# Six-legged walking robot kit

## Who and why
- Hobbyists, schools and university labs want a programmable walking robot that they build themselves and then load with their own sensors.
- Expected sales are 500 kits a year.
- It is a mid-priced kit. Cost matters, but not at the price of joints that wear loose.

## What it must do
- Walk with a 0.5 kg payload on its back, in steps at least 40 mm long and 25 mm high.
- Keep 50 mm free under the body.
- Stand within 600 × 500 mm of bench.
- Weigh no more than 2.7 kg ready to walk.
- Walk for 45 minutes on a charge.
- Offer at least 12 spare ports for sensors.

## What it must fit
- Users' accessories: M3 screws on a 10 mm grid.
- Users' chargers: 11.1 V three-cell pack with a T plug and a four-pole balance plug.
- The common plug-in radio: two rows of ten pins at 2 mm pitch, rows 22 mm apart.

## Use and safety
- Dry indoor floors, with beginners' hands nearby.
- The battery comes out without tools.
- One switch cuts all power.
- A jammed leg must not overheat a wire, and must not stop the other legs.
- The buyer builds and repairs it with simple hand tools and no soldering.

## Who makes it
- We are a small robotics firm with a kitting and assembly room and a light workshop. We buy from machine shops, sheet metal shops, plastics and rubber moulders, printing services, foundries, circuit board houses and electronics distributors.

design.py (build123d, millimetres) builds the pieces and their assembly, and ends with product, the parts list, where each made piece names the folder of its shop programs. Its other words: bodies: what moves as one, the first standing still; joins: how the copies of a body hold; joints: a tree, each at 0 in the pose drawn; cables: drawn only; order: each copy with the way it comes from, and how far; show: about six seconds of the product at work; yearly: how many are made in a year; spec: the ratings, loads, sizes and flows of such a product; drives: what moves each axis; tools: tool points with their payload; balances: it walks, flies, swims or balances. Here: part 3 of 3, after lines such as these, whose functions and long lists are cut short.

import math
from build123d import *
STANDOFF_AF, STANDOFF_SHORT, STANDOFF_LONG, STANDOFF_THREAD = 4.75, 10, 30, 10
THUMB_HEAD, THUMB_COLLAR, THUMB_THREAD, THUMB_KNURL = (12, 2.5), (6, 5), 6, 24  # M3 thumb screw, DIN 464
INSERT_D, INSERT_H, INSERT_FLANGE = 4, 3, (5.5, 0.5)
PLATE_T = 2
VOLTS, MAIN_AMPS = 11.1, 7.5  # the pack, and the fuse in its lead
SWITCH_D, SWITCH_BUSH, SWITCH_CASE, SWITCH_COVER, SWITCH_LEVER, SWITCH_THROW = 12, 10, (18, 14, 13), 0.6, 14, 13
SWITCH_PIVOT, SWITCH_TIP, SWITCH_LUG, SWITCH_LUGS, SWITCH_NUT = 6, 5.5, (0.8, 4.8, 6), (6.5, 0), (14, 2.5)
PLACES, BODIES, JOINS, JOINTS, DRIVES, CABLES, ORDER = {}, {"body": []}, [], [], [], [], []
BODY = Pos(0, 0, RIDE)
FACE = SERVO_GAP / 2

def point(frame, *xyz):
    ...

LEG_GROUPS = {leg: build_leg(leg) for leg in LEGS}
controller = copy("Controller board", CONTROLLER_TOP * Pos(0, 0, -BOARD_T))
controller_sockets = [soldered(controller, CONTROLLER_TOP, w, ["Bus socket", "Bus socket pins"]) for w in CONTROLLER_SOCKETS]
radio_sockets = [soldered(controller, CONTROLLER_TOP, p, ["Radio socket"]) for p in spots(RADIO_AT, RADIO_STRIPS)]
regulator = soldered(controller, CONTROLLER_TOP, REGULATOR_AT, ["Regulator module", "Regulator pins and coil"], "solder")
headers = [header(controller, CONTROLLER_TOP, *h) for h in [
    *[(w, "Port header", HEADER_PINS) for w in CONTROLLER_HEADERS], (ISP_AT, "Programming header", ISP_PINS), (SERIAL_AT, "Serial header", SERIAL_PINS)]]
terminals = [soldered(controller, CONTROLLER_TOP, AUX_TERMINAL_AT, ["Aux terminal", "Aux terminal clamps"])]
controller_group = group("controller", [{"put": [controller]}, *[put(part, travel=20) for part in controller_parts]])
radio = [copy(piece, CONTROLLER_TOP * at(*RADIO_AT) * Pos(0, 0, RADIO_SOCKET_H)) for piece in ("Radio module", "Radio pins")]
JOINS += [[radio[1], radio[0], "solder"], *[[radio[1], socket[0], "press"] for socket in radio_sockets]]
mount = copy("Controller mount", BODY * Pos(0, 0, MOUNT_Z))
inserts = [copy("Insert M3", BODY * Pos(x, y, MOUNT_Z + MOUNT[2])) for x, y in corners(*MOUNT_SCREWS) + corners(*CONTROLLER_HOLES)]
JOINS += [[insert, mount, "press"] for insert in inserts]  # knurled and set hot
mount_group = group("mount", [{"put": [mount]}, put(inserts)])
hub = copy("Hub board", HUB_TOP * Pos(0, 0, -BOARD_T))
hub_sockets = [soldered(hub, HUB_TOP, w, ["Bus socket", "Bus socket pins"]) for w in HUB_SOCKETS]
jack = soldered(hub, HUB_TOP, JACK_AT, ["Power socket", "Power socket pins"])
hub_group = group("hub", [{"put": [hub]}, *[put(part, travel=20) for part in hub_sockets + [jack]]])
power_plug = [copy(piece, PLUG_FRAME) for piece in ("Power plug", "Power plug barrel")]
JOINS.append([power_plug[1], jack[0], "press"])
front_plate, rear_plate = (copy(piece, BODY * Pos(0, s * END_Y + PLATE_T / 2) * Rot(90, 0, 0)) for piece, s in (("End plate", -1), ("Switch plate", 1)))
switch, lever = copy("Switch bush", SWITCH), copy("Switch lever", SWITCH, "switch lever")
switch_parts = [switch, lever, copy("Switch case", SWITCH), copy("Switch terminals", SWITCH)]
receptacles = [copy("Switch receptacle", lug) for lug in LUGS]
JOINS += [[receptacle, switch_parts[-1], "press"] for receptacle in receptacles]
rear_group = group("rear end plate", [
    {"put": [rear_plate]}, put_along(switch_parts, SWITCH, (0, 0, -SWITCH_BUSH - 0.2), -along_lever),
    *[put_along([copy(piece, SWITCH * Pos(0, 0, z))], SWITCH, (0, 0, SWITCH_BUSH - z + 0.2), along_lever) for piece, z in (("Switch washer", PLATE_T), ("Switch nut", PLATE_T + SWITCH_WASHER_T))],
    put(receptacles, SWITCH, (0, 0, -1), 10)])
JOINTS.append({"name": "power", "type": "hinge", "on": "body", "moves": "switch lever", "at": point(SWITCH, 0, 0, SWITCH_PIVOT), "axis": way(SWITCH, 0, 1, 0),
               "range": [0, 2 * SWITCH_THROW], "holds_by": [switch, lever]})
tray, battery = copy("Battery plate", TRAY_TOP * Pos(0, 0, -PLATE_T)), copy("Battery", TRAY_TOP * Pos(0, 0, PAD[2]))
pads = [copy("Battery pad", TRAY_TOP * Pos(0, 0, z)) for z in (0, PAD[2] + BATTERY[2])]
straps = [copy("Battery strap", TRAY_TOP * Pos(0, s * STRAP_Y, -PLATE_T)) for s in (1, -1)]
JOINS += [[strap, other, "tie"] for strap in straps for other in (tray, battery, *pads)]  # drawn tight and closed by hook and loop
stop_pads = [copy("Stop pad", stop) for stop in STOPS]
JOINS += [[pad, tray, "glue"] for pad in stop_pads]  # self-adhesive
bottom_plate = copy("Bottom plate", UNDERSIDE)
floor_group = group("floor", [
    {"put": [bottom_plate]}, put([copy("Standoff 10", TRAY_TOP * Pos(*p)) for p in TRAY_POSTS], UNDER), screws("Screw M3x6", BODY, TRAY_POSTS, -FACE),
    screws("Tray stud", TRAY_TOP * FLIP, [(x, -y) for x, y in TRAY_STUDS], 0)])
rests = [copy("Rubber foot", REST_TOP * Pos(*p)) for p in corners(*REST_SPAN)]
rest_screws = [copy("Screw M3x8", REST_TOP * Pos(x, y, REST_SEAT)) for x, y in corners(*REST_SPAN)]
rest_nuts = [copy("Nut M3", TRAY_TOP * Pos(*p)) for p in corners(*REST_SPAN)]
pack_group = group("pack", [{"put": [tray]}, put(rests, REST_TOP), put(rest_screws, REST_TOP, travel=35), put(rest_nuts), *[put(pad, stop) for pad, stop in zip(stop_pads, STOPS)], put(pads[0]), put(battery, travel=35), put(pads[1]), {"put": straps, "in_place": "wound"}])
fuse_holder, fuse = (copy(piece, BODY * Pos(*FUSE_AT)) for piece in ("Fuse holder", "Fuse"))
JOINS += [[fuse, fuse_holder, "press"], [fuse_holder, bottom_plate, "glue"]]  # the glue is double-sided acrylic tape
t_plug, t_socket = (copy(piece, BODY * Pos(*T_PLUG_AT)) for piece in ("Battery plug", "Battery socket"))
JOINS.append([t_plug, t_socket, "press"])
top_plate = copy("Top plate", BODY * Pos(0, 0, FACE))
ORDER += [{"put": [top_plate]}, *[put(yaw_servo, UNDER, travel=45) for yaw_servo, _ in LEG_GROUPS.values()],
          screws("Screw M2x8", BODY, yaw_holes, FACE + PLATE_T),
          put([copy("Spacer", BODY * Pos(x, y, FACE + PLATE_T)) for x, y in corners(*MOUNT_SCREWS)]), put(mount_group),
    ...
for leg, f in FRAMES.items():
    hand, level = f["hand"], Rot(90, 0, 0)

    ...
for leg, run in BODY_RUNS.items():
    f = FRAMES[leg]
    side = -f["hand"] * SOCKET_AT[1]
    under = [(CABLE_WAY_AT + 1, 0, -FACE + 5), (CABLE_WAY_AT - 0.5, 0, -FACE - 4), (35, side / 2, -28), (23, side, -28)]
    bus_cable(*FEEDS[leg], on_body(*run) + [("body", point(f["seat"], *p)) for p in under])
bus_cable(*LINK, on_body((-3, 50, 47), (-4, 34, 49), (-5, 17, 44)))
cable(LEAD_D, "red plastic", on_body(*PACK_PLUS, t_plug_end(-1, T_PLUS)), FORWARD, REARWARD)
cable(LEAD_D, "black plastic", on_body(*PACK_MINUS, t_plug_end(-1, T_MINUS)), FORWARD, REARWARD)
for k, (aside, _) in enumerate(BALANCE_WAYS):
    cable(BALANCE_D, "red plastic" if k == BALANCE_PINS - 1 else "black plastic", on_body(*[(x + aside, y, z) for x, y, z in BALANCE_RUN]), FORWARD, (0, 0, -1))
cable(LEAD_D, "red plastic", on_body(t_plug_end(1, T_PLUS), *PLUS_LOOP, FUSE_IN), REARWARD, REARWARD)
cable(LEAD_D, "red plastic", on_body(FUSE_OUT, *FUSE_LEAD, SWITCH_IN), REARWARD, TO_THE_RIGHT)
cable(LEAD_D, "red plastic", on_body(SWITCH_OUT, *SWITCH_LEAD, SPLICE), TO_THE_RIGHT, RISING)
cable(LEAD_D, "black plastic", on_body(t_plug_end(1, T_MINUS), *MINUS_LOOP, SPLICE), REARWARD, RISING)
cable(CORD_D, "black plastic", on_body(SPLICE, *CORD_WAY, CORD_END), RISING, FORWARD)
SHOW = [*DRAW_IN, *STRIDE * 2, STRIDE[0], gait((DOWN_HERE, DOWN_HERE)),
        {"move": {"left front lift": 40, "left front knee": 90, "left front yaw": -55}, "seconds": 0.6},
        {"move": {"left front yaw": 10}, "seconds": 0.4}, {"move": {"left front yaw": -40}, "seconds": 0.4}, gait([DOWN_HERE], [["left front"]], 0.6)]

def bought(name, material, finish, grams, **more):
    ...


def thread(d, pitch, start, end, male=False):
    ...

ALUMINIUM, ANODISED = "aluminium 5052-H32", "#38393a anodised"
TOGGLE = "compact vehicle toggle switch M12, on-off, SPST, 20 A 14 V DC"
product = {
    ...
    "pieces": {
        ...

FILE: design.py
        "Thumb screw": bought("knurled thumb screw M3 x 6, with collar, head 12 x 7.5, nylon", "PA6", "black plastic", 0.5, threads=[thread(3, 0.5, (0, 0, 0), (0, 0, -THUMB_THREAD), male=True)]),
        **{f"Nut {size}": {"bought": f"ISO4032 {size}", "finish": "zinc steel"} for size in ("M2", "M3")},
        "Standoff 10": bought("hexagon standoff M3 x 10, female-female, 4.75 across flats, aluminium", "aluminium", ANODISED, 0.4, threads=[thread(3, 0.5, (0, 0, 0), (0, 0, STANDOFF_SHORT))]),
        "Standoff 30": bought("hexagon standoff M3 x 30, female-female, 4.75 across flats, aluminium", "aluminium", ANODISED, 1.3,
                              threads=[thread(3, 0.5, (0, 0, 0), (0, 0, STANDOFF_THREAD)), thread(3, 0.5, (0, 0, STANDOFF_LONG), (0, 0, STANDOFF_LONG - STANDOFF_THREAD))]),
        "Post washer": bought("plastic washer M3, 3.2 x 6 x 0.7, nylon", "PA6", "black plastic", 0.02),
        "Spacer": bought("round spacer M3 x 3, bore 3.2, outside 6, nylon", "PA6", "black plastic", 0.07),
        "Insert M3": bought("heat-set insert M3 x 3, knurled, with a flange 5.5 x 0.5, brass", "brass", "brass", 0.2, threads=[thread(3, 0.5, (0, 0, INSERT_FLANGE[1]), (0, 0, -INSERT_H))]),
        "Rubber foot": bought("rubber foot 15 x 25, with a steel washer moulded in for an M3 screw", "rubber", "black rubber", 5),
        "Bus plug": bought("crimp plug, 3 poles, 2.5 mm, keyed, 3 A, on a bus cable", "PA6", "black plastic", 0.4),
        **{name: bought(unit, material, finish, grams) for unit, parts in {
            "board socket SPOX 5267-03A, 3 poles, 2.5 mm, keyed, 3 A": [("Bus socket", "PA6", "#ece8d8 plastic", 0.2), ("Bus socket pins", "brass", "tin", 0.1)],
            "pin header 3x4, 2.54 mm pitch, straight": [("Port header", "PA6", "black plastic", 0.25), ("Port header pin", "brass", "gold", 0.04)],
            "ISP header, 6 pins in two rows, 2.54 mm": [("Programming header", "PA6", "black plastic", 0.12), ("Programming header pin", "brass", "gold", 0.04)],
            "serial header, 6 pins in one row, 2.54 mm": [("Serial header", "PA6", "black plastic", 0.12), ("Serial header pin", "brass", "gold", 0.04)],
            "terminal block, 2 poles, pcb 3.50 mm, 150 V, 6 A": [("Aux terminal", "PA6", "#8fdc94 plastic", 0.3), ("Aux terminal clamps", "brass", "tin", 0.35)],
            "socket strip 1x10, 2 mm pitch, 4.3 mm high": [("Radio socket", "PBT-GF30", "black plastic", 0.24)],
            "XBee radio module, 2.4 GHz, 3.3 V 50 mA": [("Radio module", "FR4", "#3f6fb5 plastic", 2.6), ("Radio pins", "brass", "tin", 0.25)],
            "step-down module OKI-78SR, 7 to 36 V in, 5 V 1.5 A out": [("Regulator module", "FR4", "#7fb88a plastic", 0.8), ("Regulator pins and coil", "brass and ferrite", "grey plastic", 1.2)],
            "high-current DC barrel socket PJ-063AH, 5.5 x 2.1, for boards, 24 V 8 A": [("Power socket", "PBT", "black plastic", 1.2), ("Power socket pins", "brass", "nickel", 0.4)],
            "high-current DC barrel plug 5.5 x 2.1, angled, 24 V 8 A, on a cord of 2 x 18 AWG": [("Power plug", "PVC", "black plastic", 3), ("Power plug barrel", "brass", "nickel", 1.5)],
        }.items() for name, material, finish, grams in parts},
        "Battery": bought("lithium polymer battery pack, 3S 11.1 V 4500 mAh, with protection board (15 A, cut-off at 3 V a cell)", "lithium polymer", "#55585c plastic", 370),
        "Battery strap": bought("hook-and-loop strap 20 x 200", "webbing", "black fabric", 3, flexible=True),
        "Battery plug": bought("T plug, male, 2 poles, 50 A, on the harness", "PA6", "#b3283a plastic", 2.5),
        "Battery socket": bought("T plug, female, 2 poles, 50 A, on the battery's leads", "PA6", "#b3283a plastic", 2.5),
        "Balance plug": bought("balance plug, 4 poles, 2.5 mm, keyed, on the battery's leads", "PA6", "#ece8d8 plastic", 0.4),
        "Fuse holder": bought("in-line holder for a mini blade fuse, 32 V 20 A, with leads", "PVC", "black plastic", 4),
        "Fuse": bought(f"mini blade fuse, {MAIN_AMPS} A 32 V", "PA6", "#6b4a2b plastic", 0.6),
        "Switch case": bought(TOGGLE, "thermoset plastic", "black plastic", 4.5),
        "Switch terminals": bought(TOGGLE, "brass", "tin", 0.4),
        "Switch receptacle": bought("flag receptacle 4.8 x 0.8, fully insulated, 15 A, crimped on the harness", "PA6", "#b3283a plastic", 0.7),
        "Switch bush": bought(TOGGLE, "brass", "nickel", 6.5, threads=[thread(SWITCH_D, 1, (0, 0, 0.5), (0, 0, SWITCH_BUSH), male=True)]),
        "Switch lever": bought(TOGGLE, "brass", "chrome", 4.5),
        "Switch washer": bought("tabbed lock washer, 12 mm", "steel", "nickel", 0.8),
        "Switch nut": bought("panel nut M12 x 1", "brass", "nickel", 1.2, threads=[thread(SWITCH_D, 1, (0, 0, 0), (0, 0, SWITCH_NUT[1]))]),
    },
    "bodies": BODIES,
    "joins": JOINS,
    "joints": JOINTS,
    "drives": DRIVES,
    "tools": [{"on": top_plate, "at": point(BODY, 0, 0, FACE + PLATE_T), "payload_kg": 0.5}],
    "balances": True,  # it walks
    "cables": CABLES,
    "order": ORDER,
    "show": SHOW,
    "spec": {"grams": 2400, "volts": VOLTS},
}
